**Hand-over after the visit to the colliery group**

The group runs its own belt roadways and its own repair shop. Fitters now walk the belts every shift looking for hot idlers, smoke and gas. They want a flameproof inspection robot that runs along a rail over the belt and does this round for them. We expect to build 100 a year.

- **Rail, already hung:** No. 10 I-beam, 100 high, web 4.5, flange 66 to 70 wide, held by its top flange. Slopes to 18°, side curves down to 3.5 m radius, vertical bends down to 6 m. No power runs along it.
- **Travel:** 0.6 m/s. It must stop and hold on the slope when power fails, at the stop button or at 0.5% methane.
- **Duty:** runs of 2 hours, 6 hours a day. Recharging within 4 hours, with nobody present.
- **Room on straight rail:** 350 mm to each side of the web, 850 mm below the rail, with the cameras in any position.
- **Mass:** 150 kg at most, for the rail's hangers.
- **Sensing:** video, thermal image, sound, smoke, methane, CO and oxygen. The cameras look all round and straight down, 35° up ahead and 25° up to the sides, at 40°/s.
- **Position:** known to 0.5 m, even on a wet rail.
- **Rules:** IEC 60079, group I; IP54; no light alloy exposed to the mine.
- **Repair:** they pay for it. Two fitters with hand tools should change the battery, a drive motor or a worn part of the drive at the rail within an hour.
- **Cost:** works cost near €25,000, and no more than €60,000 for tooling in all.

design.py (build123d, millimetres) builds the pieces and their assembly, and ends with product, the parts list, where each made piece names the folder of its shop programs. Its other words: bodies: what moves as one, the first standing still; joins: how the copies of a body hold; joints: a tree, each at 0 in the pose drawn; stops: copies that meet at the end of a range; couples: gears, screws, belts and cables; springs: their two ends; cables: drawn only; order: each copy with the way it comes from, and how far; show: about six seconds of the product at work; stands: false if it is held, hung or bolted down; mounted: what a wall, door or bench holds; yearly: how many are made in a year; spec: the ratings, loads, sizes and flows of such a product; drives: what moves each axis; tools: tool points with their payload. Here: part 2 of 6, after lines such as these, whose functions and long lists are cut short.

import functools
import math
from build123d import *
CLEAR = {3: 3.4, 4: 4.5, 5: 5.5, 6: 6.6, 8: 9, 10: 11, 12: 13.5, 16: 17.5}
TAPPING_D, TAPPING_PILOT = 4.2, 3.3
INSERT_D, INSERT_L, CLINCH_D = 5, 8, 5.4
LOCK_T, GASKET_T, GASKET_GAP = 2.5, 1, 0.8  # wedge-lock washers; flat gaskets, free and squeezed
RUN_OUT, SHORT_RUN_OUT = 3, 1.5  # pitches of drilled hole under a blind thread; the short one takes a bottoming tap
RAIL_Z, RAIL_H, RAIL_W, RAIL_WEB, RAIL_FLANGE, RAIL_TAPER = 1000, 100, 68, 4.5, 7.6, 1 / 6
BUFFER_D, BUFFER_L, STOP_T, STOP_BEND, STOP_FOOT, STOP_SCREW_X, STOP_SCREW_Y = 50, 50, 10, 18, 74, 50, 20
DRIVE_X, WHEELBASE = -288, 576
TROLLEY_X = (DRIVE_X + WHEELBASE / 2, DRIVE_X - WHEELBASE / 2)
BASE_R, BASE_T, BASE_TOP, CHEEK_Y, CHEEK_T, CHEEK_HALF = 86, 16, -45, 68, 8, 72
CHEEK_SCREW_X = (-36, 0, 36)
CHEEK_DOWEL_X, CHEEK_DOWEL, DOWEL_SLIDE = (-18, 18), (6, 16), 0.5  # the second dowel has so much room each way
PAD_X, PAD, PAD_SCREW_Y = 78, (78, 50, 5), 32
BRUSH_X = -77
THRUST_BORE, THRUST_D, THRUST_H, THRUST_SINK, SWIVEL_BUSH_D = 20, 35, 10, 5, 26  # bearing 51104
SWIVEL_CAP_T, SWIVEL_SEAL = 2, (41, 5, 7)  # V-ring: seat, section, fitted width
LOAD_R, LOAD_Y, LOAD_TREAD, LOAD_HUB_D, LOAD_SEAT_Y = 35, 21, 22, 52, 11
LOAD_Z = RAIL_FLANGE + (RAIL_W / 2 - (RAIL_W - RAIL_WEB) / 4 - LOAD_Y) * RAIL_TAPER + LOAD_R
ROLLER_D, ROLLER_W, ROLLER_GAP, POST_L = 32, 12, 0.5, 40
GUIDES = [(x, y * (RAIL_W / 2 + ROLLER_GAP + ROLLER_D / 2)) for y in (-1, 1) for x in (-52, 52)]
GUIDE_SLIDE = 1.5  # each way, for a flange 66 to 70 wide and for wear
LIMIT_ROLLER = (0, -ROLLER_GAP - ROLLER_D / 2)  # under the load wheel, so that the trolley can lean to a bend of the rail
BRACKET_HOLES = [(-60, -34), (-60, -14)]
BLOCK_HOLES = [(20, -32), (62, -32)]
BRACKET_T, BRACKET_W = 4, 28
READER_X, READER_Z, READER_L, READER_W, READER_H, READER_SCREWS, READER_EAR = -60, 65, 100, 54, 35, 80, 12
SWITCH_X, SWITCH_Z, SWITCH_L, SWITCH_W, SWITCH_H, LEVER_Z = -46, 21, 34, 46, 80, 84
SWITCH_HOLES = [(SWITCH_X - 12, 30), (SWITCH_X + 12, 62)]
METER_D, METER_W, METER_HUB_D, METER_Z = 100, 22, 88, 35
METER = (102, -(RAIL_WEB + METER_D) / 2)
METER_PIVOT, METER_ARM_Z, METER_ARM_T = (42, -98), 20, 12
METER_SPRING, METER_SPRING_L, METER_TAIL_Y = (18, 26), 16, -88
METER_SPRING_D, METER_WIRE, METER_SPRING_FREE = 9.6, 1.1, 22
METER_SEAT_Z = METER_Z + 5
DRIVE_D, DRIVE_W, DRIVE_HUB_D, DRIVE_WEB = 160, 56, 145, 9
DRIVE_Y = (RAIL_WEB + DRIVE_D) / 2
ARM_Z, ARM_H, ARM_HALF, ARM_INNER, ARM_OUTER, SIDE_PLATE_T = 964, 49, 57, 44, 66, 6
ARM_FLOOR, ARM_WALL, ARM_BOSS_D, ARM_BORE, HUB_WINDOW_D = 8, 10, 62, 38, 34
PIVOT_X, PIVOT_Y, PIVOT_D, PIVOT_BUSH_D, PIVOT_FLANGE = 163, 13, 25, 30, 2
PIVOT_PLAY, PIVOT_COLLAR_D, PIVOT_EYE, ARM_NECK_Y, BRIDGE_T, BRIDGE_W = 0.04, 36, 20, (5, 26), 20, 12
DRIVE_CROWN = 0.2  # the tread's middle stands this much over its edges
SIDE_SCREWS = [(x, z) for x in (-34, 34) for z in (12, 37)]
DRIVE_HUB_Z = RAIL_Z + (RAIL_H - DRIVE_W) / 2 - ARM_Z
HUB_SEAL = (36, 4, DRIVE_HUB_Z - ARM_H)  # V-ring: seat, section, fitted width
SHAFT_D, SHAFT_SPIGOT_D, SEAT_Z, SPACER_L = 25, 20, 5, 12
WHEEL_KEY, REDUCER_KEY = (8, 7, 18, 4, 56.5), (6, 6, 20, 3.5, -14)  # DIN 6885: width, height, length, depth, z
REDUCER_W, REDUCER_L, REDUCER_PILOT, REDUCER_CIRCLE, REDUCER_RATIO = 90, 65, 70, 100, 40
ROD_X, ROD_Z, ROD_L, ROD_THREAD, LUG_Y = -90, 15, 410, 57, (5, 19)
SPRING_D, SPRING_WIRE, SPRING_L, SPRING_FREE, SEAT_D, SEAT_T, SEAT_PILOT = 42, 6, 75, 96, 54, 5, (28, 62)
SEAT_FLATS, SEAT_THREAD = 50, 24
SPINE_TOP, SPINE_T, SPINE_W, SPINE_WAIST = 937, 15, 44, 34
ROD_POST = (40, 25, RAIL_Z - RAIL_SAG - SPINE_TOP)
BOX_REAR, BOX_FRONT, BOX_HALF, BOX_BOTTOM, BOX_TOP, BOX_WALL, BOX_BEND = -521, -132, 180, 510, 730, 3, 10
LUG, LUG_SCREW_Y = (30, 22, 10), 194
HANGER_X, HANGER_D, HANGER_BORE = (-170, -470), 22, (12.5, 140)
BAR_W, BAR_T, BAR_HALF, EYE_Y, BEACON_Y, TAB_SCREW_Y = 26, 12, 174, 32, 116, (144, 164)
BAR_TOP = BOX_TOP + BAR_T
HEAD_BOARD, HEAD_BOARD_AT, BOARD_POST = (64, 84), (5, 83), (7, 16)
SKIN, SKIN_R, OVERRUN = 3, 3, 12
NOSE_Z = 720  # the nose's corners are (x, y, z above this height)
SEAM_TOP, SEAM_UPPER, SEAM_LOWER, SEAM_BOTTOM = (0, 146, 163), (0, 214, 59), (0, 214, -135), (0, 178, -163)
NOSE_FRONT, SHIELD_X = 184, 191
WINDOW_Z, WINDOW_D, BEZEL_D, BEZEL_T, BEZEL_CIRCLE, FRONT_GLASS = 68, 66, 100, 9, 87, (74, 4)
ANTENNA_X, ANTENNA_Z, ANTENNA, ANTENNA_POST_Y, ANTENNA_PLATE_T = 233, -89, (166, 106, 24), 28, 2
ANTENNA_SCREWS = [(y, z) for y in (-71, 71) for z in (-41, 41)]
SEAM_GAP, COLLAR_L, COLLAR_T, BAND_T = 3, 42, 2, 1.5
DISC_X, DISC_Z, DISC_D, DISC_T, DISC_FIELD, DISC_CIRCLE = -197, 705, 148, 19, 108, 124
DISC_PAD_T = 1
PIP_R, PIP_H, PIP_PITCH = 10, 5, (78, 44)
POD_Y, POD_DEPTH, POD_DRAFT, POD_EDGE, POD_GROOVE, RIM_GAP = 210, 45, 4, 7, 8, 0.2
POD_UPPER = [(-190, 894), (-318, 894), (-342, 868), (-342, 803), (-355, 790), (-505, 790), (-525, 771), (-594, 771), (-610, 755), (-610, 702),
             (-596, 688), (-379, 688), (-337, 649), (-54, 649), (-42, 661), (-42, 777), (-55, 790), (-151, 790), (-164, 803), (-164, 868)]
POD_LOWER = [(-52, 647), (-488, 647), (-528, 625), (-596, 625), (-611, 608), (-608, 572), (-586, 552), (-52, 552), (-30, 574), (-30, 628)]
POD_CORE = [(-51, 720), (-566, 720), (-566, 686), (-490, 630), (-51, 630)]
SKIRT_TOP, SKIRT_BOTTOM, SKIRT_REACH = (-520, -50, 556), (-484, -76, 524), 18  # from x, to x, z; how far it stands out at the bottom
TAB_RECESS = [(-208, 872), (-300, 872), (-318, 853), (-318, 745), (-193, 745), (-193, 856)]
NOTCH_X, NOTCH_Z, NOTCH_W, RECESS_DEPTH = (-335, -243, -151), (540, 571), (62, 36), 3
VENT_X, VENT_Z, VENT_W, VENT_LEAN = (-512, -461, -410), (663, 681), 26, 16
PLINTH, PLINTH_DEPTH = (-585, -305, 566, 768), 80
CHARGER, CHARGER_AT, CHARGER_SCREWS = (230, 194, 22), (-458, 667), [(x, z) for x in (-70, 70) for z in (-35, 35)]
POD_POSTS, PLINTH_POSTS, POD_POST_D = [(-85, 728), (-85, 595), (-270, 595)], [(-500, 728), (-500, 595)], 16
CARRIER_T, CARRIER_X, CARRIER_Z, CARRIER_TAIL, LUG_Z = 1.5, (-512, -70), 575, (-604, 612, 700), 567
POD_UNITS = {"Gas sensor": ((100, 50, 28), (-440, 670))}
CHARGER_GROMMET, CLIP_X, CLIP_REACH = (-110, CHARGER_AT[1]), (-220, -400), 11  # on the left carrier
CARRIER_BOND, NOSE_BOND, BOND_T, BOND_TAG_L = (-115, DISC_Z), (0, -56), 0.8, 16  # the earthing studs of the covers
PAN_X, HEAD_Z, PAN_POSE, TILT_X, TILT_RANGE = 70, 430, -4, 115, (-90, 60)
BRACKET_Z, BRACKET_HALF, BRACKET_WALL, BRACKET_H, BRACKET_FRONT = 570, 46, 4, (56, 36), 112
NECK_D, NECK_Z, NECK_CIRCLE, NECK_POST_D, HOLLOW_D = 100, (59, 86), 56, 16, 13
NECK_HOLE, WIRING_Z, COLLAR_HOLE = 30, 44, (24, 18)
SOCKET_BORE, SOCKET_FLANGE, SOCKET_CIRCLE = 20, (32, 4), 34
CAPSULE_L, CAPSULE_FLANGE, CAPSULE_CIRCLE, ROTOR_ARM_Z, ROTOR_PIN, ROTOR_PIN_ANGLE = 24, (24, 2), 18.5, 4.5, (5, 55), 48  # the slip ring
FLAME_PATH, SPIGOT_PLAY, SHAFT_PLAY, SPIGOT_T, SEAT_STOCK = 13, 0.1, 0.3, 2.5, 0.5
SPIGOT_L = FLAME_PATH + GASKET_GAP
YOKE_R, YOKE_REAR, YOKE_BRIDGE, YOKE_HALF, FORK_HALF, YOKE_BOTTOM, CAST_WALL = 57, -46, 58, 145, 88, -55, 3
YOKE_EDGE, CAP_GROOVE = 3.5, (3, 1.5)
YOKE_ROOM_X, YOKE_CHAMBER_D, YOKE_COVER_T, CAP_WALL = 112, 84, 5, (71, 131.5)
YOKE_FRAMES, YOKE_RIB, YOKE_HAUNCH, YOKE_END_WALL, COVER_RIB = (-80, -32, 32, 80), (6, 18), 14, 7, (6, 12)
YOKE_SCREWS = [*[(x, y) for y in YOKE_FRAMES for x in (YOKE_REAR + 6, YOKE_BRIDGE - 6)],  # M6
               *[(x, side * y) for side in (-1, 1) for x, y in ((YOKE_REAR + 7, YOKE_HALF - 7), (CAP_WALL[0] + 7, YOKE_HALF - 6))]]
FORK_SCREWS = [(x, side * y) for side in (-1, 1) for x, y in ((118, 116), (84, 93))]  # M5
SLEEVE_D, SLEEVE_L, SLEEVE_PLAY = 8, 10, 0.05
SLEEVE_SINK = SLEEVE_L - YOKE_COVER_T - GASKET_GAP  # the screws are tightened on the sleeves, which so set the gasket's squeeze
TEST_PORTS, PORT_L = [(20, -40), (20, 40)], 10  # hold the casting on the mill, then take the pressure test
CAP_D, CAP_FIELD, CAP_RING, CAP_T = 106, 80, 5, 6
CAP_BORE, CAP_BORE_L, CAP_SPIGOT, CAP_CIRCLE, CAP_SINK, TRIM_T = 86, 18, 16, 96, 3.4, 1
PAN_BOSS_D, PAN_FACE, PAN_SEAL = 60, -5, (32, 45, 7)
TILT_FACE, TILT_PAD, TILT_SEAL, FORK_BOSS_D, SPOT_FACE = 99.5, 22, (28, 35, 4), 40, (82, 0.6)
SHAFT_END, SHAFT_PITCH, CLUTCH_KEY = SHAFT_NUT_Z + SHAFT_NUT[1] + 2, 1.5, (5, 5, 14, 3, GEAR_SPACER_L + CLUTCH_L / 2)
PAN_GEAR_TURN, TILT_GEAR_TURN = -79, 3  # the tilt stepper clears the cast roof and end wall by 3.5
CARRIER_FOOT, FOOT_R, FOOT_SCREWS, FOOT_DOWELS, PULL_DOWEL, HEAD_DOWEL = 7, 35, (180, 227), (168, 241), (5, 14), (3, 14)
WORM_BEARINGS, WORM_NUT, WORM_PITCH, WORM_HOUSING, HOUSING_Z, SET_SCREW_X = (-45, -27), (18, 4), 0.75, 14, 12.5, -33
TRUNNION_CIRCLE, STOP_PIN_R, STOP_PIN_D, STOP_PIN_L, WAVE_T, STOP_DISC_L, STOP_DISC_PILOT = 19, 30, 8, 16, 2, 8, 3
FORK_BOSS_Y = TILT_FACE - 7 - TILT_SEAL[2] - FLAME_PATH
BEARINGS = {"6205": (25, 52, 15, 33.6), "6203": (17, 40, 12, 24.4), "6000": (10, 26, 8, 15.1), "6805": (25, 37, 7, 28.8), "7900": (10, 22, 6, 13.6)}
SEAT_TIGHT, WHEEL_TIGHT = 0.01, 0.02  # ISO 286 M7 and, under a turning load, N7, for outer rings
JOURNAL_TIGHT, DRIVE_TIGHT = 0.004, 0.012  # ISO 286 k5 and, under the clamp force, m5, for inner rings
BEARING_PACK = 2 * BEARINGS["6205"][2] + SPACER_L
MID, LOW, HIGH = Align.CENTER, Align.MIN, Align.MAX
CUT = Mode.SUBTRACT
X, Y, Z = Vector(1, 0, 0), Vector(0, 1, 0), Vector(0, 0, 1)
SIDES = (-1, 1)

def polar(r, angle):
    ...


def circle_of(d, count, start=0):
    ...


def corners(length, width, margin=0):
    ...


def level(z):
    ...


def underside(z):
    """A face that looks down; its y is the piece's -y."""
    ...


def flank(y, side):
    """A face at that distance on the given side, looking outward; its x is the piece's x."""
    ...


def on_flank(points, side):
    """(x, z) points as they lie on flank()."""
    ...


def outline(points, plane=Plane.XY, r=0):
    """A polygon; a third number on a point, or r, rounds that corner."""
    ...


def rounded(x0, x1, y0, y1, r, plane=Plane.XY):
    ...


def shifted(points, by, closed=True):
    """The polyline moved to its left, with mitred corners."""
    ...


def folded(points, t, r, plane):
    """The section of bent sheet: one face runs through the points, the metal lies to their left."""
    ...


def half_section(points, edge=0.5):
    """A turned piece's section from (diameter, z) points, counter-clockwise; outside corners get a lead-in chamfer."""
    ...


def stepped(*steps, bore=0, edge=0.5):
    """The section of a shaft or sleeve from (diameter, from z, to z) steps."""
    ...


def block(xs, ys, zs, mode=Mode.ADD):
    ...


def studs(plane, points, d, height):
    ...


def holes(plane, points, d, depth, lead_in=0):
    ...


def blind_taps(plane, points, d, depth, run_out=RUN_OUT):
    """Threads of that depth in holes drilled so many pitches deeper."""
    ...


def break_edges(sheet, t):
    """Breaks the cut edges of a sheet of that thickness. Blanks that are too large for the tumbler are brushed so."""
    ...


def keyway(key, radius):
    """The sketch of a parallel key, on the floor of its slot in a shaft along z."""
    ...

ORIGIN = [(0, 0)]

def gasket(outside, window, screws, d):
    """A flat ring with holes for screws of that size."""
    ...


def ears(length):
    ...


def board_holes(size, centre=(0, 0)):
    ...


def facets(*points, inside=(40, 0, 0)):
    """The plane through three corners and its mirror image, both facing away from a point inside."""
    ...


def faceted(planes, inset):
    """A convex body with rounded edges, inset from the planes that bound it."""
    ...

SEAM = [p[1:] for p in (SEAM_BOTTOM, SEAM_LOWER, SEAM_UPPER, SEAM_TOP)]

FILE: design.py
def make_collar_left():
    """Half of the band behind the nose's seam, notched for the side pod."""
    groove, rear = POD_LOWER[0][1] - NOSE_Z, -SEAM_GAP - COLLAR_L
    notch = [(rear - 1, -152), (-18, -152), (-18, groove - 24), (-31, groove - 6), (-18, groove + 12), (-18, 76), (rear - 1, 76)]
    with BuildPart() as collar:
        extrude(folded([(0, SEAM[0][1]), *SEAM, (0, SEAM[-1][1])], BAND_T, 3, Plane.YZ.offset(rear)), COLLAR_L, dir=X)
        extrude(outline(notch, Plane.XZ.offset(-SEAM_UPPER[1])), 5, dir=-Y, mode=CUT)
        for corner, end, keep in ((SEAM[1], SEAM[0], 16), (SEAM[2], SEAM[3], 18)):
            along = (Vector(0, *end) - Vector(0, *corner)).normalized()
            with Locations(Plane((-18, *corner), x_dir=-X, z_dir=along)):
                Box(COLLAR_L, 20, keep, align=(LOW, MID, LOW), mode=CUT)
        break_edges(collar, BAND_T)
    return collar.part


def make_collar_right():
    with BuildPart() as collar:
        mirror(make_collar_left(), Plane.XZ)
    return collar.part


def make_bezel():
    """The front window's ring, with the tongue below it."""
    with BuildPart() as bezel:
        revolve(half_section([(FRONT_GLASS[0] + 0.4, 0), (BEZEL_D, 0, 0), (BEZEL_D, BEZEL_T, 1.5), (WINDOW_D, BEZEL_T, 1.5), (WINDOW_D, FRONT_GLASS[1], 0), (FRONT_GLASS[0] + 0.4, FRONT_GLASS[1])], 0))
        extrude(outline([(-21, -42), (-19, -82, 16), (19, -82, 16), (21, -42)]), 3, dir=Z)
        blind_taps(underside(0), circle_of(BEZEL_CIRCLE, 4, 45), 3, 5.5)
    return bezel.part


def make_antenna_cover():
    y, z, depth = ANTENNA[0] / 2, ANTENNA[1] / 2, ANTENNA[2]
    with BuildPart() as cover:
        extrude(rounded(-y, y, -z, z, 8), depth, dir=Z, taper=5)
        chamfer(cover.edges().group_by(Axis.Z)[-1], 4)
        extrude(rounded(-y + 3, y - 3, -z + 3, z - 3, 5), depth - 4, dir=Z, taper=5, mode=CUT)
        studs(level(ANTENNA_PLATE_T), ANTENNA_SCREWS, 11, depth - 5)
        holes(underside(ANTENNA_PLATE_T), ANTENNA_SCREWS, TAPPING_PILOT, 14)
    return cover.part


def make_antenna_plate():
    y, z = ANTENNA[0] / 2 - 3.6, ANTENNA[1] / 2 - 3.6
    with BuildPart() as plate:
        extrude(rounded(-y, y, -z, z, 5), ANTENNA_PLATE_T, dir=Z)
        holes(level(ANTENNA_PLATE_T), ANTENNA_SCREWS, CLEAR[4], ANTENNA_PLATE_T)
        holes(level(ANTENNA_PLATE_T), [(side * ANTENNA_POST_Y, 0) for side in SIDES], CLEAR[6], ANTENNA_PLATE_T)
        holes(level(ANTENNA_PLATE_T), ORIGIN, 10, ANTENNA_PLATE_T)
    return plate.part


def make_antenna_backing():
    """Spreads the posts' load over the inside of the nose."""
    with BuildPart() as plate:
        extrude(rounded(-ANTENNA_POST_Y - 14, ANTENNA_POST_Y + 14, -22, 22, 8), ANTENNA_PLATE_T, dir=Z)
        holes(level(ANTENNA_PLATE_T), [(side * ANTENNA_POST_Y, 0) for side in SIDES], CLEAR[6], ANTENNA_PLATE_T)
        holes(level(ANTENNA_PLATE_T), ORIGIN, 10, ANTENNA_PLATE_T)
    return plate.part


def make_antenna_post():
    length = ANTENNA_X - NOSE_FRONT
    with BuildPart() as post:
        revolve(stepped((18, 0, length)))
        blind_taps(level(length), ORIGIN, 6, 13)
        blind_taps(underside(0), ORIGIN, 6, 13)
    return post.part


# ================================================================ side pods: x forward (rearward on the left pod) and y up from the disc's middle, z outward from the rim
def on_pod(points, side=-1):
    return [(-side * (x - DISC_X), z - DISC_Z) for x, z in points]


def plateau(points, top, edge, inset, draft=POD_DRAFT):
    """A drafted block with a chamfered rim; the sheet rounds the rim by its own thickness."""
    slope = math.tan(math.radians(draft))
    with BuildPart() as piece:
        with BuildSketch(level(-OVERRUN)):
            add(outline(points))
            offset(amount=(top - edge + OVERRUN) * slope - inset, kind=Kind.INTERSECTION)
        extrude(amount=top + OVERRUN - inset, dir=Z, taper=draft)
        chamfer(piece.edges().group_by(Axis.Z)[-1], edge - 0.55 * inset)
        if inset < SKIN:
            fillet(piece.edges().group_by(Axis.Z)[-1], SKIN - inset)
    return piece.part


def recess(points, inset):
    """A shallow dent with 45 degree walls; the points run counter-clockwise round its mouth."""
    with BuildPart() as dent:
        floor = POD_DEPTH - RECESS_DEPTH - inset
        extrude(outline(shifted(points, RECESS_DEPTH - 0.41 * inset), level(floor)), 10, dir=Z, taper=-45)
    return dent.part


@functools.cache
def pod_form(inset, plinth):
    """A right-hand pod as a solid, running on past its rim: inset 0 is its outside, inset SKIN the forming tool."""
    (x0, z0), (x1, _), (x2, z1), (x3, _) = on_pod([(x, row[2]) for row in (SKIRT_TOP, SKIRT_BOTTOM) for x in row[:2]])
    top, draft = POD_DEPTH - 2, math.tan(math.radians(POD_DRAFT))
    walls = [((x0, z0, top), (x1, z0, top), (x2, z1, SKIRT_REACH)), ((x2, z1, SKIRT_REACH), (x3, z1, SKIRT_REACH), (x2, z1 - SKIRT_REACH * draft, 0)),
             ((x0, z0, top), (x2, z1, SKIRT_REACH), (x0 - top * draft, z0, 0)), ((x1, z0, top), (x3, z1, SKIRT_REACH), (x1 + top * draft, z0, 0))]
    skirt = [facets(*wall, inside=(0, z0, 10))[0] for wall in walls] + [underside(-OVERRUN - 10), level(top), Plane((0, z0 + 25, 0), z_dir=Y)]
    with BuildPart() as form:
        add(plateau(on_pod(POD_UPPER), POD_DEPTH, POD_EDGE, inset))
        add(plateau(on_pod(POD_LOWER), POD_DEPTH, POD_EDGE, inset))
        add(plateau(on_pod(POD_CORE), POD_DEPTH - POD_GROOVE, SKIN, inset))
        add(faceted(skirt, inset))
        add(recess(on_pod(TAB_RECESS), inset), mode=CUT)
        for x in NOTCH_X:
            (low, high), (wide, narrow) = NOTCH_Z, NOTCH_W
            add(recess(on_pod([(x - wide / 2, low), (x + wide / 2, low), (x + narrow / 2, high), (x - narrow / 2, high)]), inset), mode=CUT)
        with Locations(level(POD_DEPTH + PIP_H - PIP_R)), Locations(*corners(*PIP_PITCH)):  # pips that centre the disc
            Sphere(PIP_R - inset, arc_size1=0, align=(MID, MID, LOW))
        if plinth:
            rear, front, low, high = PLINTH
            eight = [(rear + 20, low), (front - 30, low), (front, low + 30), (front, high - 30), (front - 30, high), (rear + 20, high), (rear, high - 20), (rear, low + 20)]
            add(plateau(on_pod(eight), PLINTH_DEPTH, POD_EDGE, inset, 3))
    return form.part


def vent(x, z):
    (low, high), w = VENT_Z, VENT_W / 2
    return outline(on_pod([(x - w + VENT_LEAN / 2, low), (x + w + VENT_LEAN / 2, low), (x + w - VENT_LEAN / 2, high), (x - w - VENT_LEAN / 2, high)]), level(z), 2.5)


DISC_SCREWS = circle_of(DISC_CIRCLE, 2)
CHARGER_HOLES = on_pod([(CHARGER_AT[0] + x, CHARGER_AT[1] + z) for x, z in CHARGER_SCREWS], 1)
CHARGER_LEAD = on_pod([CHARGER_AT], 1)


def make_pod_right():
    with BuildPart() as pod:
        add(pod_form(0, False))
        add(pod_form(SKIN, False), mode=CUT)
        split(bisect_by=level(RIM_GAP))
        holes(level(POD_DEPTH), DISC_SCREWS + ORIGIN, CLEAR[4], SKIN)
        for x in VENT_X:
            extrude(vent(x, POD_DEPTH - POD_GROOVE), SKIN, dir=-Z, mode=CUT)
    return pod.part


def make_pod_left():
    """The mirror image, with a plinth for the charger."""
    with BuildPart() as pod:
        add(pod_form(0, True).mirror(Plane.YZ))
        add(pod_form(SKIN, True).mirror(Plane.YZ), mode=CUT)
        split(bisect_by=level(RIM_GAP))
        holes(level(POD_DEPTH), DISC_SCREWS + ORIGIN, CLEAR[4], SKIN)
        holes(level(PLINTH_DEPTH), CHARGER_HOLES, CLEAR[6], SKIN)
        holes(level(PLINTH_DEPTH), CHARGER_LEAD, 16, SKIN)
    return pod.part


def make_pod_disc():
    with BuildPart() as disc:
        revolve(half_section([(0, 13), (DISC_FIELD, 13), (DISC_FIELD, DISC_PAD_T), (DISC_D, DISC_PAD_T), (DISC_D, DISC_T, 3), (DISC_FIELD, DISC_T), (DISC_FIELD, DISC_T - 1.5), (0, DISC_T - 1.5)]))
        holes(underside(0), DISC_SCREWS, TAPPING_PILOT, 13)
    return disc.part


def pod_post(length):
    with BuildPart() as post:
        revolve(stepped((POD_POST_D, -length, 0)))
        holes(level(0), ORIGIN, INSERT_D, INSERT_L + 4)
    return post.part


def make_pod_post():
    return pod_post(POD_DEPTH - SKIN)


def make_plinth_post():
    return pod_post(PLINTH_DEPTH - SKIN)


def pod_carrier(side):
    """The plate behind a pod, hung on the cross bars by two tabs and held by two more below; its origin is the box's x = 0 at the bars' top."""
    inner, low, high = POD_Y - CARRIER_T, CARRIER_Z - BAR_TOP, -8
    (rear, front), (end, tail_low, tail_high) = CARRIER_X, CARRIER_TAIL
    plate = [(rear, low), (front, low), (front, high), (rear, high), *[(x, z - BAR_TOP) for x, z in ((rear, tail_high), (end, tail_high), (end, tail_low), (rear, tail_low))]]
    with BuildPart() as carrier:
        extrude(outline(plate, Plane.XZ.offset(-side * inner), 6), CARRIER_T, dir=side * Y)
        tab = [(side * (TAB_SCREW_Y[0] - 10), 0), (side * inner, 0), (side * inner, high - 10)]
        foot = [(side * inner, low + 10), (side * inner, LUG_Z - BAR_TOP), (side * (BOX_HALF + 5), LUG_Z - BAR_TOP)]
        for x in HANGER_X:
            for section in (tab, foot):
                extrude(folded(section[::side], CARRIER_T, CARRIER_T, Plane.YZ.offset(x)), BAR_W / 2 + 7, both=True)
            holes(level(LUG_Z - BAR_TOP), [(x, side * LUG_SCREW_Y)], CLEAR[6], CARRIER_T)
            holes(level(CARRIER_T), [(x, side * y) for y in TAB_SCREW_Y], CLEAR[6], CARRIER_T)
        for x0, x1, z0, z1 in ((-448, -286, 590, 638), (-254, -104, 590, 644), (-366, -238, 654, 720)):
            extrude(rounded(x0, x1, z0 - BAR_TOP, z1 - BAR_TOP, 10, Plane.XZ.offset(-side * inner)), CARRIER_T, dir=side * Y, mode=CUT)
        holes(flank(POD_Y, side), on_flank([(x, z - BAR_TOP) for x, z in [*POD_POSTS, *PLINTH_POSTS, CARRIER_BOND]], side), CLEAR[4], CARRIER_T)
        for size, (x, z) in POD_UNITS.values() if side < 0 else ():
            holes(flank(POD_Y, side), on_flank([(x + dx, z - BAR_TOP) for dx, _ in ears(size[0])], side), CLINCH_D, CARRIER_T)
        if side > 0:  # for the charger's cable
            x, z = CHARGER_GROMMET
            holes(flank(POD_Y, side), on_flank([(x, z - BAR_TOP)], side), 10, CARRIER_T)
            holes(flank(POD_Y, side), on_flank([(x, z + CLIP_REACH - BAR_TOP) for x in CLIP_X], side), CLINCH_D, CARRIER_T)
        break_edges(carrier, CARRIER_T)
    return carrier.part


def make_carrier_right():
    return pod_carrier(-1)


def make_carrier_left():
    return pod_carrier(1)


# ================================================================ running gear
def make_rail_stop():
    """Under each end of the rail; x runs toward that end from the buffer's seat."""
    with BuildPart() as stop:
        extrude(folded([(STOP_FOOT, 0), (0, 0), (0, -84)], STOP_T, STOP_BEND, Plane.XZ), RAIL_W / 2, both=True)
        for side in SIDES:
            extrude(outline([(side * RAIL_W / 2, -32), (side * RAIL_W / 2, -84), (side * 16, -84)], Plane.YZ), STOP_T, dir=X, mode=CUT)
        holes(level(0), [(STOP_SCREW_X, side * STOP_SCREW_Y) for side in SIDES], CLEAR[8], STOP_T)
        holes(Plane.YZ.offset(STOP_T), [(0, BASE_TOP - BASE_T / 2)], 8, STOP_T)
    return stop.part


def make_spine():
    """Carries both kingpins and both arm pivots; its origin lies between the drive wheels, where a waist clears the inner reducer in a curve."""
    end, w, arm = WHEELBASE / 2 + SPINE_W / 2, SPINE_W / 2, PIVOT_COLLAR_D / 2
    reach, front, rear = DRIVE_Y + PIVOT_Y + arm, HANGER_X[0] - DRIVE_X - w, HANGER_X[1] - DRIVE_X + w
    waist = [(rear, -w, 10), (rear + 10, -SPINE_WAIST / 2, 10), (front - 10, -SPINE_WAIST / 2, 10), (front, -w, 10)]
    half = [(-end, -w, w - 2), *waist, (PIVOT_X - arm, -w, 12), (PIVOT_X - arm, -reach, arm - 1), (PIVOT_X + arm, -reach, arm - 1), (PIVOT_X + arm, -w, 12), (end, -w, w - 2)]
    with BuildPart() as spine:
        extrude(outline(half + [(x, -y, r) for x, y, r in half[::-1]]), SPINE_T, dir=Z)
        holes(level(SPINE_T), [(x - DRIVE_X, 0) for x in TROLLEY_X], 16, SPINE_T)
        holes(level(SPINE_T), [(PIVOT_X, side * (DRIVE_Y + PIVOT_Y)) for side in SIDES], 16.1, SPINE_T)
        holes(level(SPINE_T), [(x - DRIVE_X, 0) for x in HANGER_X], CLEAR[12], SPINE_T)
        holes(level(SPINE_T), [(ROD_X + side * ROD_POST[0] / 4, 0) for side in SIDES], CLEAR[8], SPINE_T)
        break_edges(spine, SPINE_T)
    return spine.part


def make_pivot_bridge():
    """Welded across the spine, it keeps both arm pivots upright under the 137 N m of the clamp force."""
    reach, w, eye = DRIVE_Y + PIVOT_Y, BRIDGE_W / 2, PIVOT_COLLAR_D / 2
    half = [(w, reach - 2 * eye, 20), (eye, reach - eye, 15), (eye, reach + eye, eye - 1), (-eye, reach + eye, eye - 1), (-eye, reach - eye, 15), (-w, reach - 2 * eye, 20)]
    with BuildPart() as bridge:
        extrude(outline(half + [(-x, -y, r) for x, y, r in half]), BRIDGE_T, dir=Z)
        holes(level(BRIDGE_T), [(0, side * reach) for side in SIDES], 16.1, BRIDGE_T)
    return bridge.part


def make_trolley_base():
    """Its flat end, toward +x, takes the buffer pad; the guide rollers are set to the rail in its four slots."""
    middle = -BASE_T / 2
    with BuildPart() as base:
        with BuildSketch(level(-BASE_T)):
            Circle(BASE_R)
            with Locations((PAD_X, 0)):
                Rectangle(2 * BASE_R, 2 * CHEEK_Y, align=(HIGH, MID), mode=Mode.INTERSECT)
        extrude(amount=BASE_T)
        holes(level(0), ORIGIN, THRUST_D + 0.2, THRUST_SINK, 0.5)
        holes(level(0), ORIGIN, SWIVEL_BUSH_D, BASE_T)
        for side in SIDES:
            extrude(outline([(side * x, y) for x, y in ((28, -39), (52, -39), (68, -16), (68, 16), (52, 39), (28, 39))], r=9), BASE_T, dir=-Z, mode=CUT)
            extrude(rounded(-18, 18, side * 28, side * 47, 9), BASE_T, dir=-Z, mode=CUT)
        with BuildSketch(), Locations(*GUIDES):
            SlotCenterToCenter(2 * GUIDE_SLIDE, 8.2, rotation=90)
        extrude(amount=-BASE_T, mode=CUT)
        holes(level(0), [(BRUSH_X, 0)], 6, BASE_T)
        blind_taps(Plane.YZ.offset(PAD_X), [(side * PAD_SCREW_Y, middle) for side in SIDES], 6, 11)
        for side in SIDES:
            blind_taps(flank(CHEEK_Y, side), on_flank([(x, middle) for x in CHEEK_SCREW_X], side), 8, 14)
            holes(flank(CHEEK_Y, side), on_flank([(x, middle) for x in CHEEK_DOWEL_X], side), CHEEK_DOWEL[0], CHEEK_DOWEL[1] - CHEEK_T + 2)
    return base.part


PAD_SCREWS = [(side * PAD_SCREW_Y, 0) for side in SIDES]


def make_buffer_pad():
    with BuildPart() as pad:
        extrude(rounded(-PAD[0] / 2, PAD[0] / 2, -PAD[1] / 2, PAD[1] / 2, 8), PAD[2], dir=Z)
        holes(level(PAD[2]), PAD_SCREWS, CLEAR[6], PAD[2])
    return pad.part


def make_swivel_cap():
    """Lies under the kingpin's head and covers the greased thrust bearing; a V-ring on its skirt seals on the base."""
    skirt = THRUST_SINK - THRUST_H + 0.5
    with BuildPart() as cap:
        revolve(half_section([(THRUST_BORE + 0.2, 0), (THRUST_D + 1, 0), (THRUST_D + 1, skirt), (SWIVEL_SEAL[0], skirt), (SWIVEL_SEAL[0], SWIVEL_CAP_T), (THRUST_BORE + 0.2, SWIVEL_CAP_T)], 0.3))
    return cap.part


def make_swivel_bush():
    flange = RAIL_Z + BASE_TOP - BASE_T - SPINE_TOP - 0.2
    with BuildPart() as bush:
        revolve(stepped((SWIVEL_BUSH_D + 0.04, -(BASE_T - THRUST_SINK - 1), 0), (38, 0, flange), bore=THRUST_BORE + 0.06))
    return bush.part


CHEEK_DOWELS = [(x, BASE_TOP - BASE_T / 2) for x in CHEEK_DOWEL_X]


def make_trolley_cheek():
    """Seen from outside: x to the right, y up from the rail's underside. One dowel sits in a hole and the other in a level slot,
    so that both carry the load whatever their distance comes out at."""
    bottom, half = BASE_TOP - BASE_T - 4, [(CHEEK_HALF, -45, 6), (CHEEK_HALF, -2, 6), (34, 20, 12), (26, LOAD_Z + 22, 20)]
    with BuildPart() as cheek:
        extrude(outline([(-50, bottom, 6), (50, bottom, 6), *half, *[(-x, y, r) for x, y, r in half[::-1]]]), CHEEK_T, dir=Z)
        holes(level(CHEEK_T), [(x, BASE_TOP - BASE_T / 2) for x in CHEEK_SCREW_X], CLEAR[8], CHEEK_T)
        holes(level(CHEEK_T), CHEEK_DOWELS[:1], CHEEK_DOWEL[0], CHEEK_T)
        with BuildSketch(), Locations(CHEEK_DOWELS[1]):
            SlotCenterToCenter(2 * DOWEL_SLIDE, CHEEK_DOWEL[0])
        extrude(amount=CHEEK_T, mode=CUT)
        holes(level(CHEEK_T), [(0, LOAD_Z)], 12.1, CHEEK_T)
        holes(level(CHEEK_T), [LIMIT_ROLLER], 8, CHEEK_T)
        holes(level(CHEEK_T), BRACKET_HOLES + BLOCK_HOLES, 6, CHEEK_T)
        holes(level(CHEEK_T), [METER_SPRING], 4, CHEEK_T)
    return cheek.part


def make_load_axle():
    """z is the distance from the rail's middle."""
    bore, _, width, _ = BEARINGS["6203"]
    shoulder, relief = LOAD_SEAT_Y + 2 * width, CHEEK_Y + 4
    with BuildPart() as axle:
        revolve(stepped((bore, LOAD_SEAT_Y, shoulder), (24, shoulder, CHEEK_Y), (12, CHEEK_Y, relief), (9.4, relief, relief + 3.5), (12, relief + 3.5, CHEEK_Y + 24)))
        blind_taps(underside(LOAD_SEAT_Y), ORIGIN, 8, 16)
    return axle.part


def make_load_hub():
    _, outside, width, _ = BEARINGS["6203"]
    start, end = LOAD_SEAT_Y - 2, LOAD_SEAT_Y + 2 * width
    with BuildPart() as hub:
        revolve(half_section([(34, start), (LOAD_HUB_D, start), (LOAD_HUB_D, end), (outside - WHEEL_TIGHT, end), (outside - WHEEL_TIGHT, LOAD_SEAT_Y), (34, LOAD_SEAT_Y, 0)]))
    return hub.part


def make_load_tyre():
    """Tapered 1:6, as the flange that it runs on."""
    start, end, rise = LOAD_Y - LOAD_TREAD / 2, LOAD_Y + LOAD_TREAD / 2, LOAD_TREAD * RAIL_TAPER
    with BuildPart() as tyre:
        revolve(half_section([(LOAD_HUB_D, start), (2 * LOAD_R - rise, start), (2 * LOAD_R + rise, end), (LOAD_HUB_D, end)], 0))
    return tyre.part


def make_roller_post():
    with BuildPart() as post:
        revolve(stepped((16, 0, POST_L - 2), (12, POST_L - 2, POST_L), bore=8.5))
    return post.part


def arm_outline(side):
    """The drive arm in plan, for the given side of the rail."""
    (inner, outer), (near, far), eye = LUG_Y, ARM_NECK_Y, PIVOT_EYE
    points = [(-ARM_HALF, ARM_OUTER, 1), (ARM_HALF, ARM_OUTER, 1), (ARM_HALF, far, 11), (PIVOT_X - 30, far, 20), (PIVOT_X - 12, PIVOT_Y + eye, 20),
              (PIVOT_X + eye, PIVOT_Y + eye, eye - 1), (PIVOT_X + eye, PIVOT_Y - eye, eye - 1), (PIVOT_X - 12, PIVOT_Y - eye, 20), (PIVOT_X - 30, near, 20),
              (46, near, 11), (46, -ARM_INNER, 8), (-46, -ARM_INNER, 8), (-46, inner, 11), (ROD_X - 24, inner, 3), (ROD_X - 24, outer, 3), (-ARM_HALF, outer, 11)]
    return outline([(x, side * y, r) for x, y, r in points])

def arm_pockets(side):
    """What is milled away on both sides of the arm's web, round the bearing boss."""
    for x0, x1, y0, y1 in ((-ARM_HALF + 5, ARM_HALF - 5, LUG_Y[1], ARM_OUTER - ARM_WALL), (-ARM_HALF - 20, ARM_HALF + 20, -ARM_INNER - 20, ARM_NECK_Y[0])):
        with BuildSketch(level(ARM_FLOOR)) as pocket:
            add(outline([(x0, side * y0), (x1, side * y0), (x1, side * y1), (x0, side * y1)]))
            Circle(ARM_BOSS_D / 2, mode=CUT)
            fillet(pocket.vertices(), 7)
        yield pocket.sketch


def drive_arm(side):
    _, outside, _, _ = BEARINGS["6205"]
    with BuildPart() as arm:
        extrude(arm_outline(side), ARM_H, dir=Z)
        for pocket in arm_pockets(side):
            extrude(pocket, ARM_H - ARM_FLOOR, dir=Z, mode=CUT)
        holes(underside(0), ORIGIN, REDUCER_PILOT, SEAT_Z, 0.5)
        holes(underside(0), ORIGIN, outside - SEAT_TIGHT, SEAT_Z + BEARING_PACK)
        holes(underside(0), ORIGIN, ARM_BORE, ARM_H)
        holes(underside(0), [(PIVOT_X, -side * PIVOT_Y)], PIVOT_BUSH_D, ARM_H, 0.5)
        holes(level(ARM_FLOOR), circle_of(REDUCER_CIRCLE, 4, 45), CLEAR[6], ARM_FLOOR)
        holes(level(ARM_FLOOR), [(0, side * (ARM_OUTER - ARM_WALL - 5))], CLEAR[6], ARM_FLOOR)  # drains the pocket
        holes(flank(ARM_OUTER, side), on_flank(SIDE_SCREWS, side), 6, ARM_WALL)
        holes(flank(LUG_Y[1], side), on_flank([(ROD_X, ROD_Z)], side), 21, LUG_Y[1] - LUG_Y[0])
    return arm.part


def make_drive_arm_right():
    return drive_arm(-1)


def make_drive_arm_left():
    return drive_arm(1)


def make_side_plate():
    with BuildPart() as plate:
        extrude(rounded(-ARM_HALF, ARM_HALF, -ARM_H / 2, ARM_H / 2, 2), SIDE_PLATE_T, dir=Z)
        holes(level(SIDE_PLATE_T), [(x, z - ARM_H / 2) for x, z in SIDE_SCREWS], CLEAR[6], SIDE_PLATE_T)
    return plate.part


def make_arm_pivot():
    """Stands on the bridge; its nut draws it down from under the spine."""
    seat, under = ARM_Z - PIVOT_FLANGE - SPINE_TOP - BRIDGE_T, -BRIDGE_T - SPINE_T
    top = seat + ARM_H + 2 * PIVOT_FLANGE + 0.2
    with BuildPart() as pivot:
        revolve(stepped((16, under - 22, under + 1), (13, under + 1, under + 5), (16, under + 5, 0), (PIVOT_COLLAR_D, 0, seat), (PIVOT_D - PIVOT_PLAY, seat, top)))
        blind_taps(level(top), ORIGIN, 8, 16)
    return pivot.part


DRIVE_JOURNAL = SEAT_Z + BEARING_PACK - 0.5


def drive_shaft(stock=0):
    """Both inner rings are pressed on its ground journal; stock is left there for grinding."""
    top = DRIVE_HUB_Z + DRIVE_WEB - 0.5
    with BuildPart() as shaft:
        revolve(stepped((SHAFT_SPIGOT_D, -28, 1), (31, 1, SEAT_Z), (SHAFT_D + DRIVE_TIGHT + stock, SEAT_Z, DRIVE_JOURNAL), (SHAFT_D, DRIVE_JOURNAL + 0.5, top)))
        blind_taps(level(top), ORIGIN, 8, 18)
        extrude(keyway(WHEEL_KEY, SHAFT_D / 2), 6, mode=CUT)
        extrude(keyway(REDUCER_KEY, SHAFT_SPIGOT_D / 2), 5, mode=CUT)
    return shaft.part


def make_drive_shaft():
    return drive_shaft()


def make_inner_spacer():
    with BuildPart() as spacer:
        revolve(stepped((32, 0, SPACER_L), bore=SHAFT_D + 0.2))
    return spacer.part


def make_outer_spacer():
    with BuildPart() as spacer:
        revolve(stepped((BEARINGS["6205"][1] - 0.2, 0, SPACER_L), bore=44))
    return spacer.part


DRIVE_KEYWAY = SHAFT_D / 2 + WHEEL_KEY[1] - WHEEL_KEY[3] + 0.3


def make_drive_hub():
    nose, bore, rim = SEAT_Z + BEARING_PACK - DRIVE_HUB_Z, SHAFT_D + 0.02, DRIVE_HUB_D - 7
    with BuildPart() as hub:
        revolve(half_section([(bore, nose), (HUB_SEAL[0], nose), (HUB_SEAL[0], 0), (DRIVE_HUB_D, 0, 0), (DRIVE_HUB_D, DRIVE_W, 0), (rim, DRIVE_W), (rim, DRIVE_WEB), (bore, DRIVE_WEB)]))
        holes(level(DRIVE_WEB), circle_of(92, 6, 30), HUB_WINDOW_D, DRIVE_WEB)
        block((0, DRIVE_KEYWAY), (-WHEEL_KEY[0] / 2, WHEEL_KEY[0] / 2), (nose, DRIVE_WEB), CUT)
    return hub.part


def tyre(hub_d, d, width, edge):
    with BuildPart() as ring:
        revolve(half_section([(hub_d, 0), (d, 0, edge), (d, width, edge), (hub_d, width)], 0))
    return ring.part


def make_drive_tyre():
    """Crowned, so that the 0.004 rad of camber left under the clamp force does not put it on an edge."""
    hub, rim, edge = DRIVE_HUB_D / 2, DRIVE_D / 2 - DRIVE_CROWN, 3
    with BuildPart() as ring:
        with BuildSketch(Plane.XZ):
            with BuildLine():
                Polyline((rim, edge), (rim - edge, 0), (hub, 0), (hub, DRIVE_W), (rim - edge, DRIVE_W), (rim, DRIVE_W - edge))
                ThreePointArc((rim, DRIVE_W - edge), (DRIVE_D / 2, DRIVE_W / 2), (rim, edge))
            make_face()
        revolve()
    return ring.part


def make_rod_post():
    """The cross rod slides in it, so that both arms follow a curve together and the clamp force stays the same."""
    length, width, height = ROD_POST
    with BuildPart() as post:
        block((-length / 2, length / 2), (-width / 2, width / 2), (0, height))
        blind_taps(underside(0), [(side * length / 4, 0) for side in SIDES], 8, 18)
        holes(flank(width / 2, -1), [(0, ARM_Z + ROD_Z - SPINE_TOP)], 16.2, width)
    return post.part


def make_clamp_spring():
    with BuildPart() as spring:
        revolve(stepped((SPRING_D, 0, SPRING_L), bore=SPRING_D - 2 * SPRING_WIRE, edge=0))
    return spring.part


def make_spring_seat():
    """Its long pilot guides the spring and stops the arm. It screws on the rod, and is still wholly on it when its spring is slack; the nut only locks it."""
    with BuildPart() as seat:
        revolve(stepped((SEAT_PILOT[0], -SEAT_PILOT[1], 0), (SEAT_D, 0, SEAT_T)))
        extrude(rounded(-SEAT_D, SEAT_D, -SEAT_FLATS / 2, SEAT_FLATS / 2, 0), SEAT_PILOT[1], both=True, mode=Mode.INTERSECT)
        holes(level(SEAT_T), ORIGIN, 16, SEAT_THREAD)
        holes(underside(-SEAT_PILOT[1]), ORIGIN, 20, SEAT_PILOT[1] + SEAT_T - SEAT_THREAD)
    return seat.part


def make_meter_block():
    """On the front right cheek, in the cheek's own axes."""
    (x0, y), (x1, _) = BLOCK_HOLES
    top, reach = METER_ARM_Z - POST_L, -METER_PIVOT[1] - CHEEK_Y - CHEEK_T
    plan = [(x0 - 8, 0), (x1 + 8, 0), (x1 + 8, 14), (METER_PIVOT[0] + 11, 14, 4), (METER_PIVOT[0] + 11, reach + 11, 10), (METER_PIVOT[0] - 11, reach + 11, 10), (METER_PIVOT[0] - 11, 14, 4), (x0 - 8, 14)]
    with BuildPart() as piece:
        extrude(outline(plan, Plane.XZ.offset(-top)), 20, dir=-Y)
        holes(level(14), BLOCK_HOLES, CLEAR[6], 14)
        holes(flank(top, 1), on_flank([(METER_PIVOT[0], reach)], 1), 8, 20)
    return piece.part


def make_meter_pivot():
    with BuildPart() as pivot:
        revolve(stepped((18, 0, POST_L), (11.94, POST_L, POST_L + METER_ARM_T + 0.2), bore=8.5, edge=0.3))
    return pivot.part


def make_meter_arm():
    """In the trolley's x and y."""
    with BuildPart() as arm:
        with BuildSketch() as plan:
            middle = Vector(*METER) + Vector(*METER_PIVOT)
            SlotCenterPoint(middle / 2, METER, 24)
            add(rounded(METER_SPRING[0] - 10, METER_PIVOT[0], METER_TAIL_Y - 20, METER_TAIL_Y, 3))
        extrude(plan.sketch, METER_ARM_T, dir=Z)
        holes(level(METER_ARM_T), [METER_PIVOT], 12, METER_ARM_T)
        holes(level(METER_ARM_T), [METER], 8.2, METER_ARM_T)
        pocket = METER_SPRING_L + METER_TAIL_Y + CHEEK_Y + CHEEK_T
        holes(flank(METER_TAIL_Y, 1), on_flank([(METER_SPRING[0], METER_SPRING[1] - METER_ARM_Z)], 1), 10, pocket)
    return arm.part


def make_meter_axle():
    """z as on the trolley."""
    shoulder, top = METER_ARM_Z + METER_ARM_T, METER_SEAT_Z + 2 * BEARINGS["6000"][2] - 0.5
    with BuildPart() as axle:
        revolve(stepped((8, METER_ARM_Z - 11, METER_ARM_Z + 1), (6.2, METER_ARM_Z + 1, METER_ARM_Z + 4), (8, METER_ARM_Z + 4, shoulder), (14, shoulder, METER_SEAT_Z), (10, METER_SEAT_Z, top)))
        blind_taps(level(top), ORIGIN, 5, 10)
    return axle.part


def make_meter_hub():
    _, outside, width, _ = BEARINGS["6000"]
    floor = METER_SEAT_Z - METER_Z
    lip = floor + 2 * width
    with BuildPart() as hub:
        revolve(half_section([(METER_HUB_D - 8, 0), (METER_HUB_D, 0, 0), (METER_HUB_D, METER_W, 0), (34, METER_W), (34, lip + 3), (20, lip + 3), (20, lip, 0), (outside - SEAT_TIGHT, lip), (outside - SEAT_TIGHT, floor), (METER_HUB_D - 8, floor)]))
        holes(level(METER_W), circle_of(57, 6), 18, METER_W - floor)
    return hub.part


def make_meter_tyre():
    return tyre(METER_HUB_D, METER_D, METER_W, 1.5)


def make_meter_spring():
    with BuildPart() as spring:
        revolve(stepped((METER_SPRING_D, 0, METER_SPRING_L), bore=METER_SPRING_D - 2 * METER_WIRE, edge=0))
    return spring.part


def make_switch_bracket():
    """In the cheek's own axes."""
    x, bottom, top = BRACKET_HOLES[0][0], BRACKET_HOLES[0][1] - 9, SWITCH_Z + 56
    w = BRACKET_W / 2
    points = [(x - w, bottom), (x + w, bottom), (x + w, 0), (SWITCH_X + 20, 16), (SWITCH_X + 20, top), (x - w, top)]
    with BuildPart() as bracket:
        extrude(outline(points, r=3), BRACKET_T, dir=Z)
        holes(level(BRACKET_T), BRACKET_HOLES, CLEAR[6], BRACKET_T)
        holes(level(BRACKET_T), SWITCH_HOLES, 4, BRACKET_T)
    return bracket.part


def make_reader_bracket():
    """In the cheek's own axes: a leg, and a shelf bent outward."""
    x, bottom, reach = BRACKET_HOLES[0][0], BRACKET_HOLES[0][1] - 9, READER_W + 6
    with BuildPart() as bracket:
        extrude(folded([(bottom, 0), (READER_Z, 0), (READER_Z, reach)], BRACKET_T, BRACKET_T, Plane.YZ.offset(READER_X)), READER_L / 2, both=True)
        for side in SIDES:
            waist = [(x + side * BRACKET_W / 2, bottom), (x + side * BRACKET_W / 2, 10), (x + side * READER_L / 2, READER_Z - 22), (x + side * READER_L / 2, bottom)]
            extrude(outline(waist), BRACKET_T, dir=Z, mode=CUT)
        holes(level(BRACKET_T), BRACKET_HOLES, CLEAR[6], BRACKET_T)
        holes(flank(READER_Z, 1), on_flank([(READER_X + side * READER_SCREWS / 2, reach - READER_W / 2) for side in SIDES], 1), 4, BRACKET_T)
    return bracket.part


# ================================================================ pan-tilt head
def make_neck_post():
    with BuildPart() as post:
        length = BRACKET_Z - HEAD_Z - NECK_Z[1]
        revolve(stepped((NECK_POST_D + 4, 0, 4), (NECK_POST_D, 4, length), bore=8.5))
    return post.part


SOCKET_SCREWS, CAPSULE_SCREWS = circle_of(SOCKET_CIRCLE, 4), circle_of(CAPSULE_CIRCLE, 3, 30)


def make_pan_shaft():
    """The fixed collar under the neck posts, and the hollow shaft that the yoke turns on. The slip ring is screwed to its lower end; its leads run up
    the bore and plug into the socket, which then drops into its seat without being turned."""
    end, land, top = PAN_FACE - SHAFT_END, PAN_FACE + BEARING_PACK, NECK_Z[1]
    with BuildPart() as shaft:
        revolve(half_section([(HOLLOW_D, end, 0), (SHAFT_D, end), (SHAFT_D, land), (PAN_SEAL[0], land), (PAN_SEAL[0], NECK_Z[0]), (NECK_D, NECK_Z[0]), (NECK_D, top, 5),
                              (SOCKET_BORE, top), (SOCKET_BORE, WIRING_Z, 0), (HOLLOW_D, WIRING_Z, 0)]))
        blind_taps(level(top), circle_of(NECK_CIRCLE, 4, 45), 8, 14)
        blind_taps(level(top), SOCKET_SCREWS, 4, 7)
        blind_taps(underside(end), CAPSULE_SCREWS, 3, 7)
        holes(underside(NECK_Z[0]), circle_of(NECK_D - COLLAR_HOLE[0] - 8, 4), *COLLAR_HOLE)
        extrude(underside(PAN_FACE).location * keyway(CLUTCH_KEY, SHAFT_D / 2), 5, mode=CUT)
    return shaft.part


def with_columns(corners, screws, d):
    """A room's corners, counter-clockwise, with a column round each screw of that size that stands at a wall."""
    points = []
    for a, b in zip(corners, [*corners[1:], corners[0]]):
        wall = Vector(b[:2]) - Vector(a[:2])
        along, inward = wall.normalized(), Z.cross(wall.normalized())
        points.append(a)
        for station, reach in sorted(((Vector(at) - Vector(a[:2])).dot(along), (Vector(at) - Vector(a[:2])).dot(inward)) for at in screws):
            if 0 < reach < d and 0 < station < wall.length:
                column = [(-d - 3.5, 0), (-d - 0.5, reach + d + 1), (d + 0.5, reach + d + 1), (d + 3.5, 0)]
                points += [tuple(Vector(a[:2]) + along * (station + u) + inward * v)[:2] for u, v in column if v or 3 < station + u < wall.length - 3]
    return points


def widened(points, by, plane=Plane.XY):
    """A room's outline with corners of radius 4, moved outward."""
    with BuildSketch(plane) as sketch:
        add(outline(points, r=4))
        if by:
            offset(amount=by)
    return sketch.sketch


def spigot(room):
    """The section of the lip with which a cover enters the milled seat round that room."""
    return widened(room, SEAT_STOCK - SPIGOT_PLAY) - outline([p[:2] for p in shifted(room, SPIGOT_T - SEAT_STOCK + SPIGOT_PLAY)], r=4.2)


def yoke_plan(front, z):
    """The U that the yoke makes in plan."""
    half = [(YOKE_REAR, -YOKE_HALF, 9), (front, -YOKE_HALF, 3), (front, -FORK_HALF, 3), (YOKE_BRIDGE, -FORK_HALF, 3.5)]
    return outline(half + [(x, -y, r) for x, y, r in half[::-1]], level(z))


def yoke_mouth():
    """The opening under the yoke; ahead of CAP_WALL the outer walls are thick, for the side caps."""
    rear, outer, fork, (step, thick) = YOKE_REAR + CAST_WALL, YOKE_HALF - YOKE_END_WALL, FORK_HALF + CAST_WALL, CAP_WALL
    half = [(rear, 15 - outer, 4), (rear + 15, -outer, 4), (step - 2, -outer, 4), (step + 2, -thick, 4), (YOKE_ROOM_X, -thick, 4), (YOKE_ROOM_X, -fork, 4), (YOKE_BRIDGE - CAST_WALL, -fork, 5)]
    room = with_columns(half + [(x, -y, r) for x, y, r in half[::-1]], FORK_SCREWS, 5)
    return with_columns(room, YOKE_SCREWS, 6)


def yoke_outside(stock=0):
    """The yoke as a solid; stock is left on the faces that are machined."""
    profile = [(YOKE_REAR, -YOKE_R), (TILT_X, -YOKE_R), (TILT_X, YOKE_R), (YOKE_REAR + 22, YOKE_R, 8), (YOKE_REAR, YOKE_R - 12, 8)]
    with BuildPart() as body:
        with BuildSketch(Plane.XZ):
            with Locations((TILT_X, 0)):
                Circle(YOKE_R)
            add(outline(profile))
        extrude(amount=YOKE_HALF, both=True)
        fillet([edge for end in (0, -1) for edge in body.faces().sort_by(Axis.Y)[end].edges() if edge.center().Z > -YOKE_R + 1], YOKE_EDGE)
        extrude(yoke_plan(TILT_X + 2 * YOKE_R, YOKE_BOTTOM - stock), 2 * YOKE_R + 10, dir=Z, mode=Mode.INTERSECT)
        for side in SIDES:
            studs(flank(YOKE_HALF, side), [(TILT_X, 0)], CAP_D, CAP_RING + stock)
            studs(flank(FORK_BOSS_Y, side), [(TILT_X, 0)], FORK_BOSS_D, FORK_HALF - FORK_BOSS_Y)
    return body.part


# The faces that the worm carriers stand on: the wheel's axis is z, and the worm lies toward y.
GEAR_FACES = [Plane(underside(PAN_FACE).location * Rot(0, 0, PAN_GEAR_TURN)), Plane(flank(TILT_FACE, -1).location * Pos(TILT_X, 0, 0) * Rot(0, 0, TILT_GEAR_TURN))]
CAP_SCREWS = circle_of(CAP_CIRCLE, 6, 30)


def on_foot(angles, y=0):
    return [(u, v + y) for u, v in (polar(FOOT_R, angle) for angle in angles)]


def yoke_pads(stock=0):
    """What stands into the yoke's room: the pan boss with its lobes, four arched ribs under the roof, and a bearing pad in each arm."""
    with BuildPart() as pads:
        with BuildSketch(GEAR_FACES[0].offset(stock)):
            Circle(PAN_BOSS_D / 2)
            for angle in (*FOOT_SCREWS, *FOOT_DOWELS, ROTOR_PIN_ANGLE):
                SlotCenterPoint(polar(FOOT_R - 4, angle), polar(FOOT_R, angle), 10)
        extrude(amount=PAN_FACE - stock - YOKE_R)
        studs(level(YOKE_R - PORT_L), TEST_PORTS, 18, PORT_L)
        (thickness, depth), rear, front = YOKE_RIB, YOKE_REAR + 12, YOKE_BRIDGE - 12
        crown, spring = YOKE_R - depth, YOKE_R - depth - YOKE_HAUNCH
        arch = [(rear, YOKE_R), (rear, spring), (rear + YOKE_HAUNCH, crown, 10), (front - YOKE_HAUNCH, crown, 10), (front, spring), (front, YOKE_R)]
        for y in YOKE_FRAMES:
            extrude(outline(arch, Plane.XZ.offset(y)), thickness / 2, both=True)
        block((-PAN_BOSS_D / 3, PAN_BOSS_D / 3), YOKE_FRAMES[1:3], (crown, YOKE_R))
        for side, (rear, low) in zip(SIDES, ((FOOT_R + 7, FOOT_R + 3), (TILT_PAD, TILT_PAD))):
            pad = [(TILT_X - rear, YOKE_R), (TILT_X - rear, -low, TILT_PAD - 1), (TILT_X + TILT_PAD, -low, TILT_PAD - 1), (TILT_X + TILT_PAD, YOKE_R)]
            extrude(outline(pad, Plane.XZ.offset(-side * FORK_HALF)), TILT_FACE + SPOT_FACE[1] - FORK_HALF, dir=side * Y)
    return pads.part


def yoke_room(stock=0):
    """The room that opens downward."""
    roof = [(YOKE_REAR, -100), (TILT_X, -100), (TILT_X, YOKE_R - CAST_WALL), (YOKE_REAR + 23, YOKE_R - CAST_WALL, 5), (YOKE_REAR, YOKE_R - 16)]
    with BuildPart() as room:
        extrude(widened(yoke_mouth(), 0, level(YOKE_BOTTOM - 20)), 2 * YOKE_R + 30, dir=Z)
        extrude(outline(roof, Plane.XZ), YOKE_HALF, both=True, mode=Mode.INTERSECT)
        add(yoke_pads(stock), mode=CUT)
    return room.part


def yoke_chamber(side):
    """The round room in an arm's end, which opens outward."""
    with BuildPart() as chamber:
        studs(flank(FORK_HALF + CAST_WALL, side), [(TILT_X, 0)], YOKE_CHAMBER_D, 100)
        block((YOKE_BRIDGE, TILT_X - TILT_PAD), (side * FORK_HALF, side * (TILT_FACE + SPOT_FACE[1])), (-YOKE_R, YOKE_R), CUT)
        add(yoke_pads(), mode=CUT)
    return chamber.part


def make_yoke():
    """A flameproof casting: the seat for its cover, the bores for its caps and the lands round its three shafts are flame paths.
    Blind holes leave 3 of its wall or more (IEC 60079-1): in the arms the threads have a short run-out, and the pins' seats a flat floor.
    At 1 MPa roof and walls stay under 190 MPa, the cover's flame gap grows from 0.1 to 0.28 at most, a sleeve takes 3.9 kN of shear and a screw 3.1 kN of pull."""
    with BuildPart() as yoke:
        add(yoke_outside())
        add(yoke_room(), mode=CUT)
        extrude(widened(yoke_mouth(), SEAT_STOCK, level(YOKE_BOTTOM)), FLAME_PATH, dir=Z, mode=CUT)
        seat = underside(PAN_FACE)
        holes(seat, ORIGIN, BEARINGS["6205"][1] - SEAT_TIGHT, BEARING_PACK, 0.5)
        holes(seat, ORIGIN, PAN_SEAL[1], BEARING_PACK + PAN_SEAL[2])
        holes(seat, ORIGIN, PAN_SEAL[0] + SHAFT_PLAY, YOKE_R - PAN_FACE)
        blind_taps(underside(YOKE_BOTTOM), YOKE_SCREWS, 6, 16)
        holes(underside(YOKE_BOTTOM), YOKE_SCREWS, SLEEVE_D, SLEEVE_SINK)
        blind_taps(underside(YOKE_BOTTOM), FORK_SCREWS, 5, 7.5, SHORT_RUN_OUT)
        for side in SIDES:
            add(yoke_chamber(side), mode=CUT)
            ring = flank(YOKE_HALF + CAP_RING, side)
            holes(ring, [(TILT_X, 0)], CAP_BORE, CAP_BORE_L, 0.5)
            blind_taps(ring, [(TILT_X + x, z) for x, z in CAP_SCREWS], 4, 9)
            seat, (_, outside, width, _) = flank(TILT_FACE, side), BEARINGS["6805"]
            holes(seat.offset(SPOT_FACE[1]), [(TILT_X, 0)], *SPOT_FACE)
            holes(seat, [(TILT_X, 0)], outside - SEAT_TIGHT, width, 0.5)
            holes(seat, [(TILT_X, 0)], TILT_SEAL[1], width + TILT_SEAL[2])
            holes(seat, [(TILT_X, 0)], TILT_SEAL[0] + SHAFT_PLAY, TILT_FACE - FORK_BOSS_Y)
        holes(level(YOKE_R), TEST_PORTS, 8, PORT_L)
        for face in GEAR_FACES:
            blind_taps(face, on_foot(FOOT_SCREWS), 4, 6.2, SHORT_RUN_OUT)
            holes(face, on_foot(FOOT_DOWELS), PULL_DOWEL[0] - SEAT_TIGHT, PULL_DOWEL[1] - CARRIER_FOOT + 1)
        holes(GEAR_FACES[0], on_foot([ROTOR_PIN_ANGLE]), ROTOR_PIN[0] - SEAT_TIGHT, 10)
        holes(flank(TILT_FACE, 1), on_flank([(TILT_X, STOP_PIN_R)], 1), STOP_PIN_D, STOP_PIN_L / 2)
    return yoke.part


YOKE_COVER_X = max(x for x, _ in FORK_SCREWS) + 8


def make_yoke_gasket():
    """Keeps water from the flame path, and is no part of it."""
    with BuildPart() as ring:
        add(gasket(yoke_plan(YOKE_COVER_X, 0), widened(yoke_mouth(), SEAT_STOCK), FORK_SCREWS, 5))
        holes(level(GASKET_T), YOKE_SCREWS, SLEEVE_D + 0.2, GASKET_T)
    return ring.part


HEAD_BOARD_POSTS = board_holes(HEAD_BOARD, HEAD_BOARD_AT)


def yoke_cover_casting():
    with BuildPart() as casting:
        extrude(yoke_plan(YOKE_COVER_X, -YOKE_COVER_T), YOKE_COVER_T, dir=Z)
        extrude(spigot(yoke_mouth()), SPIGOT_L, dir=Z)
        with BuildSketch():
            with Locations(*[(0, y) for y in (*YOKE_FRAMES, *(side * (YOKE_HALF - YOKE_END_WALL - COVER_RIB[0] / 2) for side in SIDES))]):
                Rectangle(2 * CAP_WALL[0], COVER_RIB[0])
            add(widened(yoke_mouth(), 0), mode=Mode.INTERSECT)
        extrude(amount=COVER_RIB[1], dir=Z)
        studs(level(0), HEAD_BOARD_POSTS, *BOARD_POST)
    return casting.part


def make_yoke_cover():
    """Its lip is the flame path, and its reamed holes hold the yoke's walls in. No hole for the head board goes through it."""
    with BuildPart() as cover:
        add(yoke_cover_casting())
        blind_taps(level(BOARD_POST[1]), HEAD_BOARD_POSTS, 3, 5.5)
        holes(level(0), YOKE_SCREWS, SLEEVE_D + SLEEVE_PLAY, YOKE_COVER_T)
        holes(level(0), FORK_SCREWS, CLEAR[5], YOKE_COVER_T)
    return cover.part


def make_side_cap():
    """Its spigot is the flame path, with an O-ring outside it; six sunk screws hold it. The round field on its face stands in a groove."""
    spigot, groove, inside, rim = CAP_BORE - 2 * SPIGOT_PLAY, CAP_BORE - 2.4, CAP_BORE - 8, CAP_T - TRIM_T
    with BuildPart() as cap:
        revolve(half_section([(0, 1.5), (inside, 1.5), (inside, -CAP_SPIGOT), (spigot, -CAP_SPIGOT), (spigot, -2.8, 0), (groove, -2.8), (groove, -0.8), (spigot, -0.8, 0), (spigot, 0),
                              (CAP_D, 0), (CAP_D, rim), (CAP_FIELD, rim), (CAP_FIELD, CAP_T, 0), (0, CAP_T)]))
        revolve(stepped((CAP_FIELD, CAP_T - CAP_GROOVE[1], CAP_T), bore=CAP_FIELD - 2 * CAP_GROOVE[0], edge=0), mode=CUT)
        holes(level(CAP_T), CAP_SCREWS, 8, CAP_SINK)
        holes(level(CAP_T), CAP_SCREWS, CLEAR[4], CAP_T)
    return cap.part


def make_cap_trim():
    """Stuck on a side cap, over its screws."""
    with BuildPart() as trim:
        revolve(stepped((CAP_D - 1, 0, TRIM_T), bore=CAP_FIELD, edge=0))
    return trim.part


WORM_END, WORM_SHOULDER = WORM_BEARINGS[0] - WORM_NUT[1] - 2, WORM_BEARINGS[1] + BEARINGS["7900"][2]
WORM_JOURNAL = WORM_BEARINGS[0] + 2 * WORM_PITCH
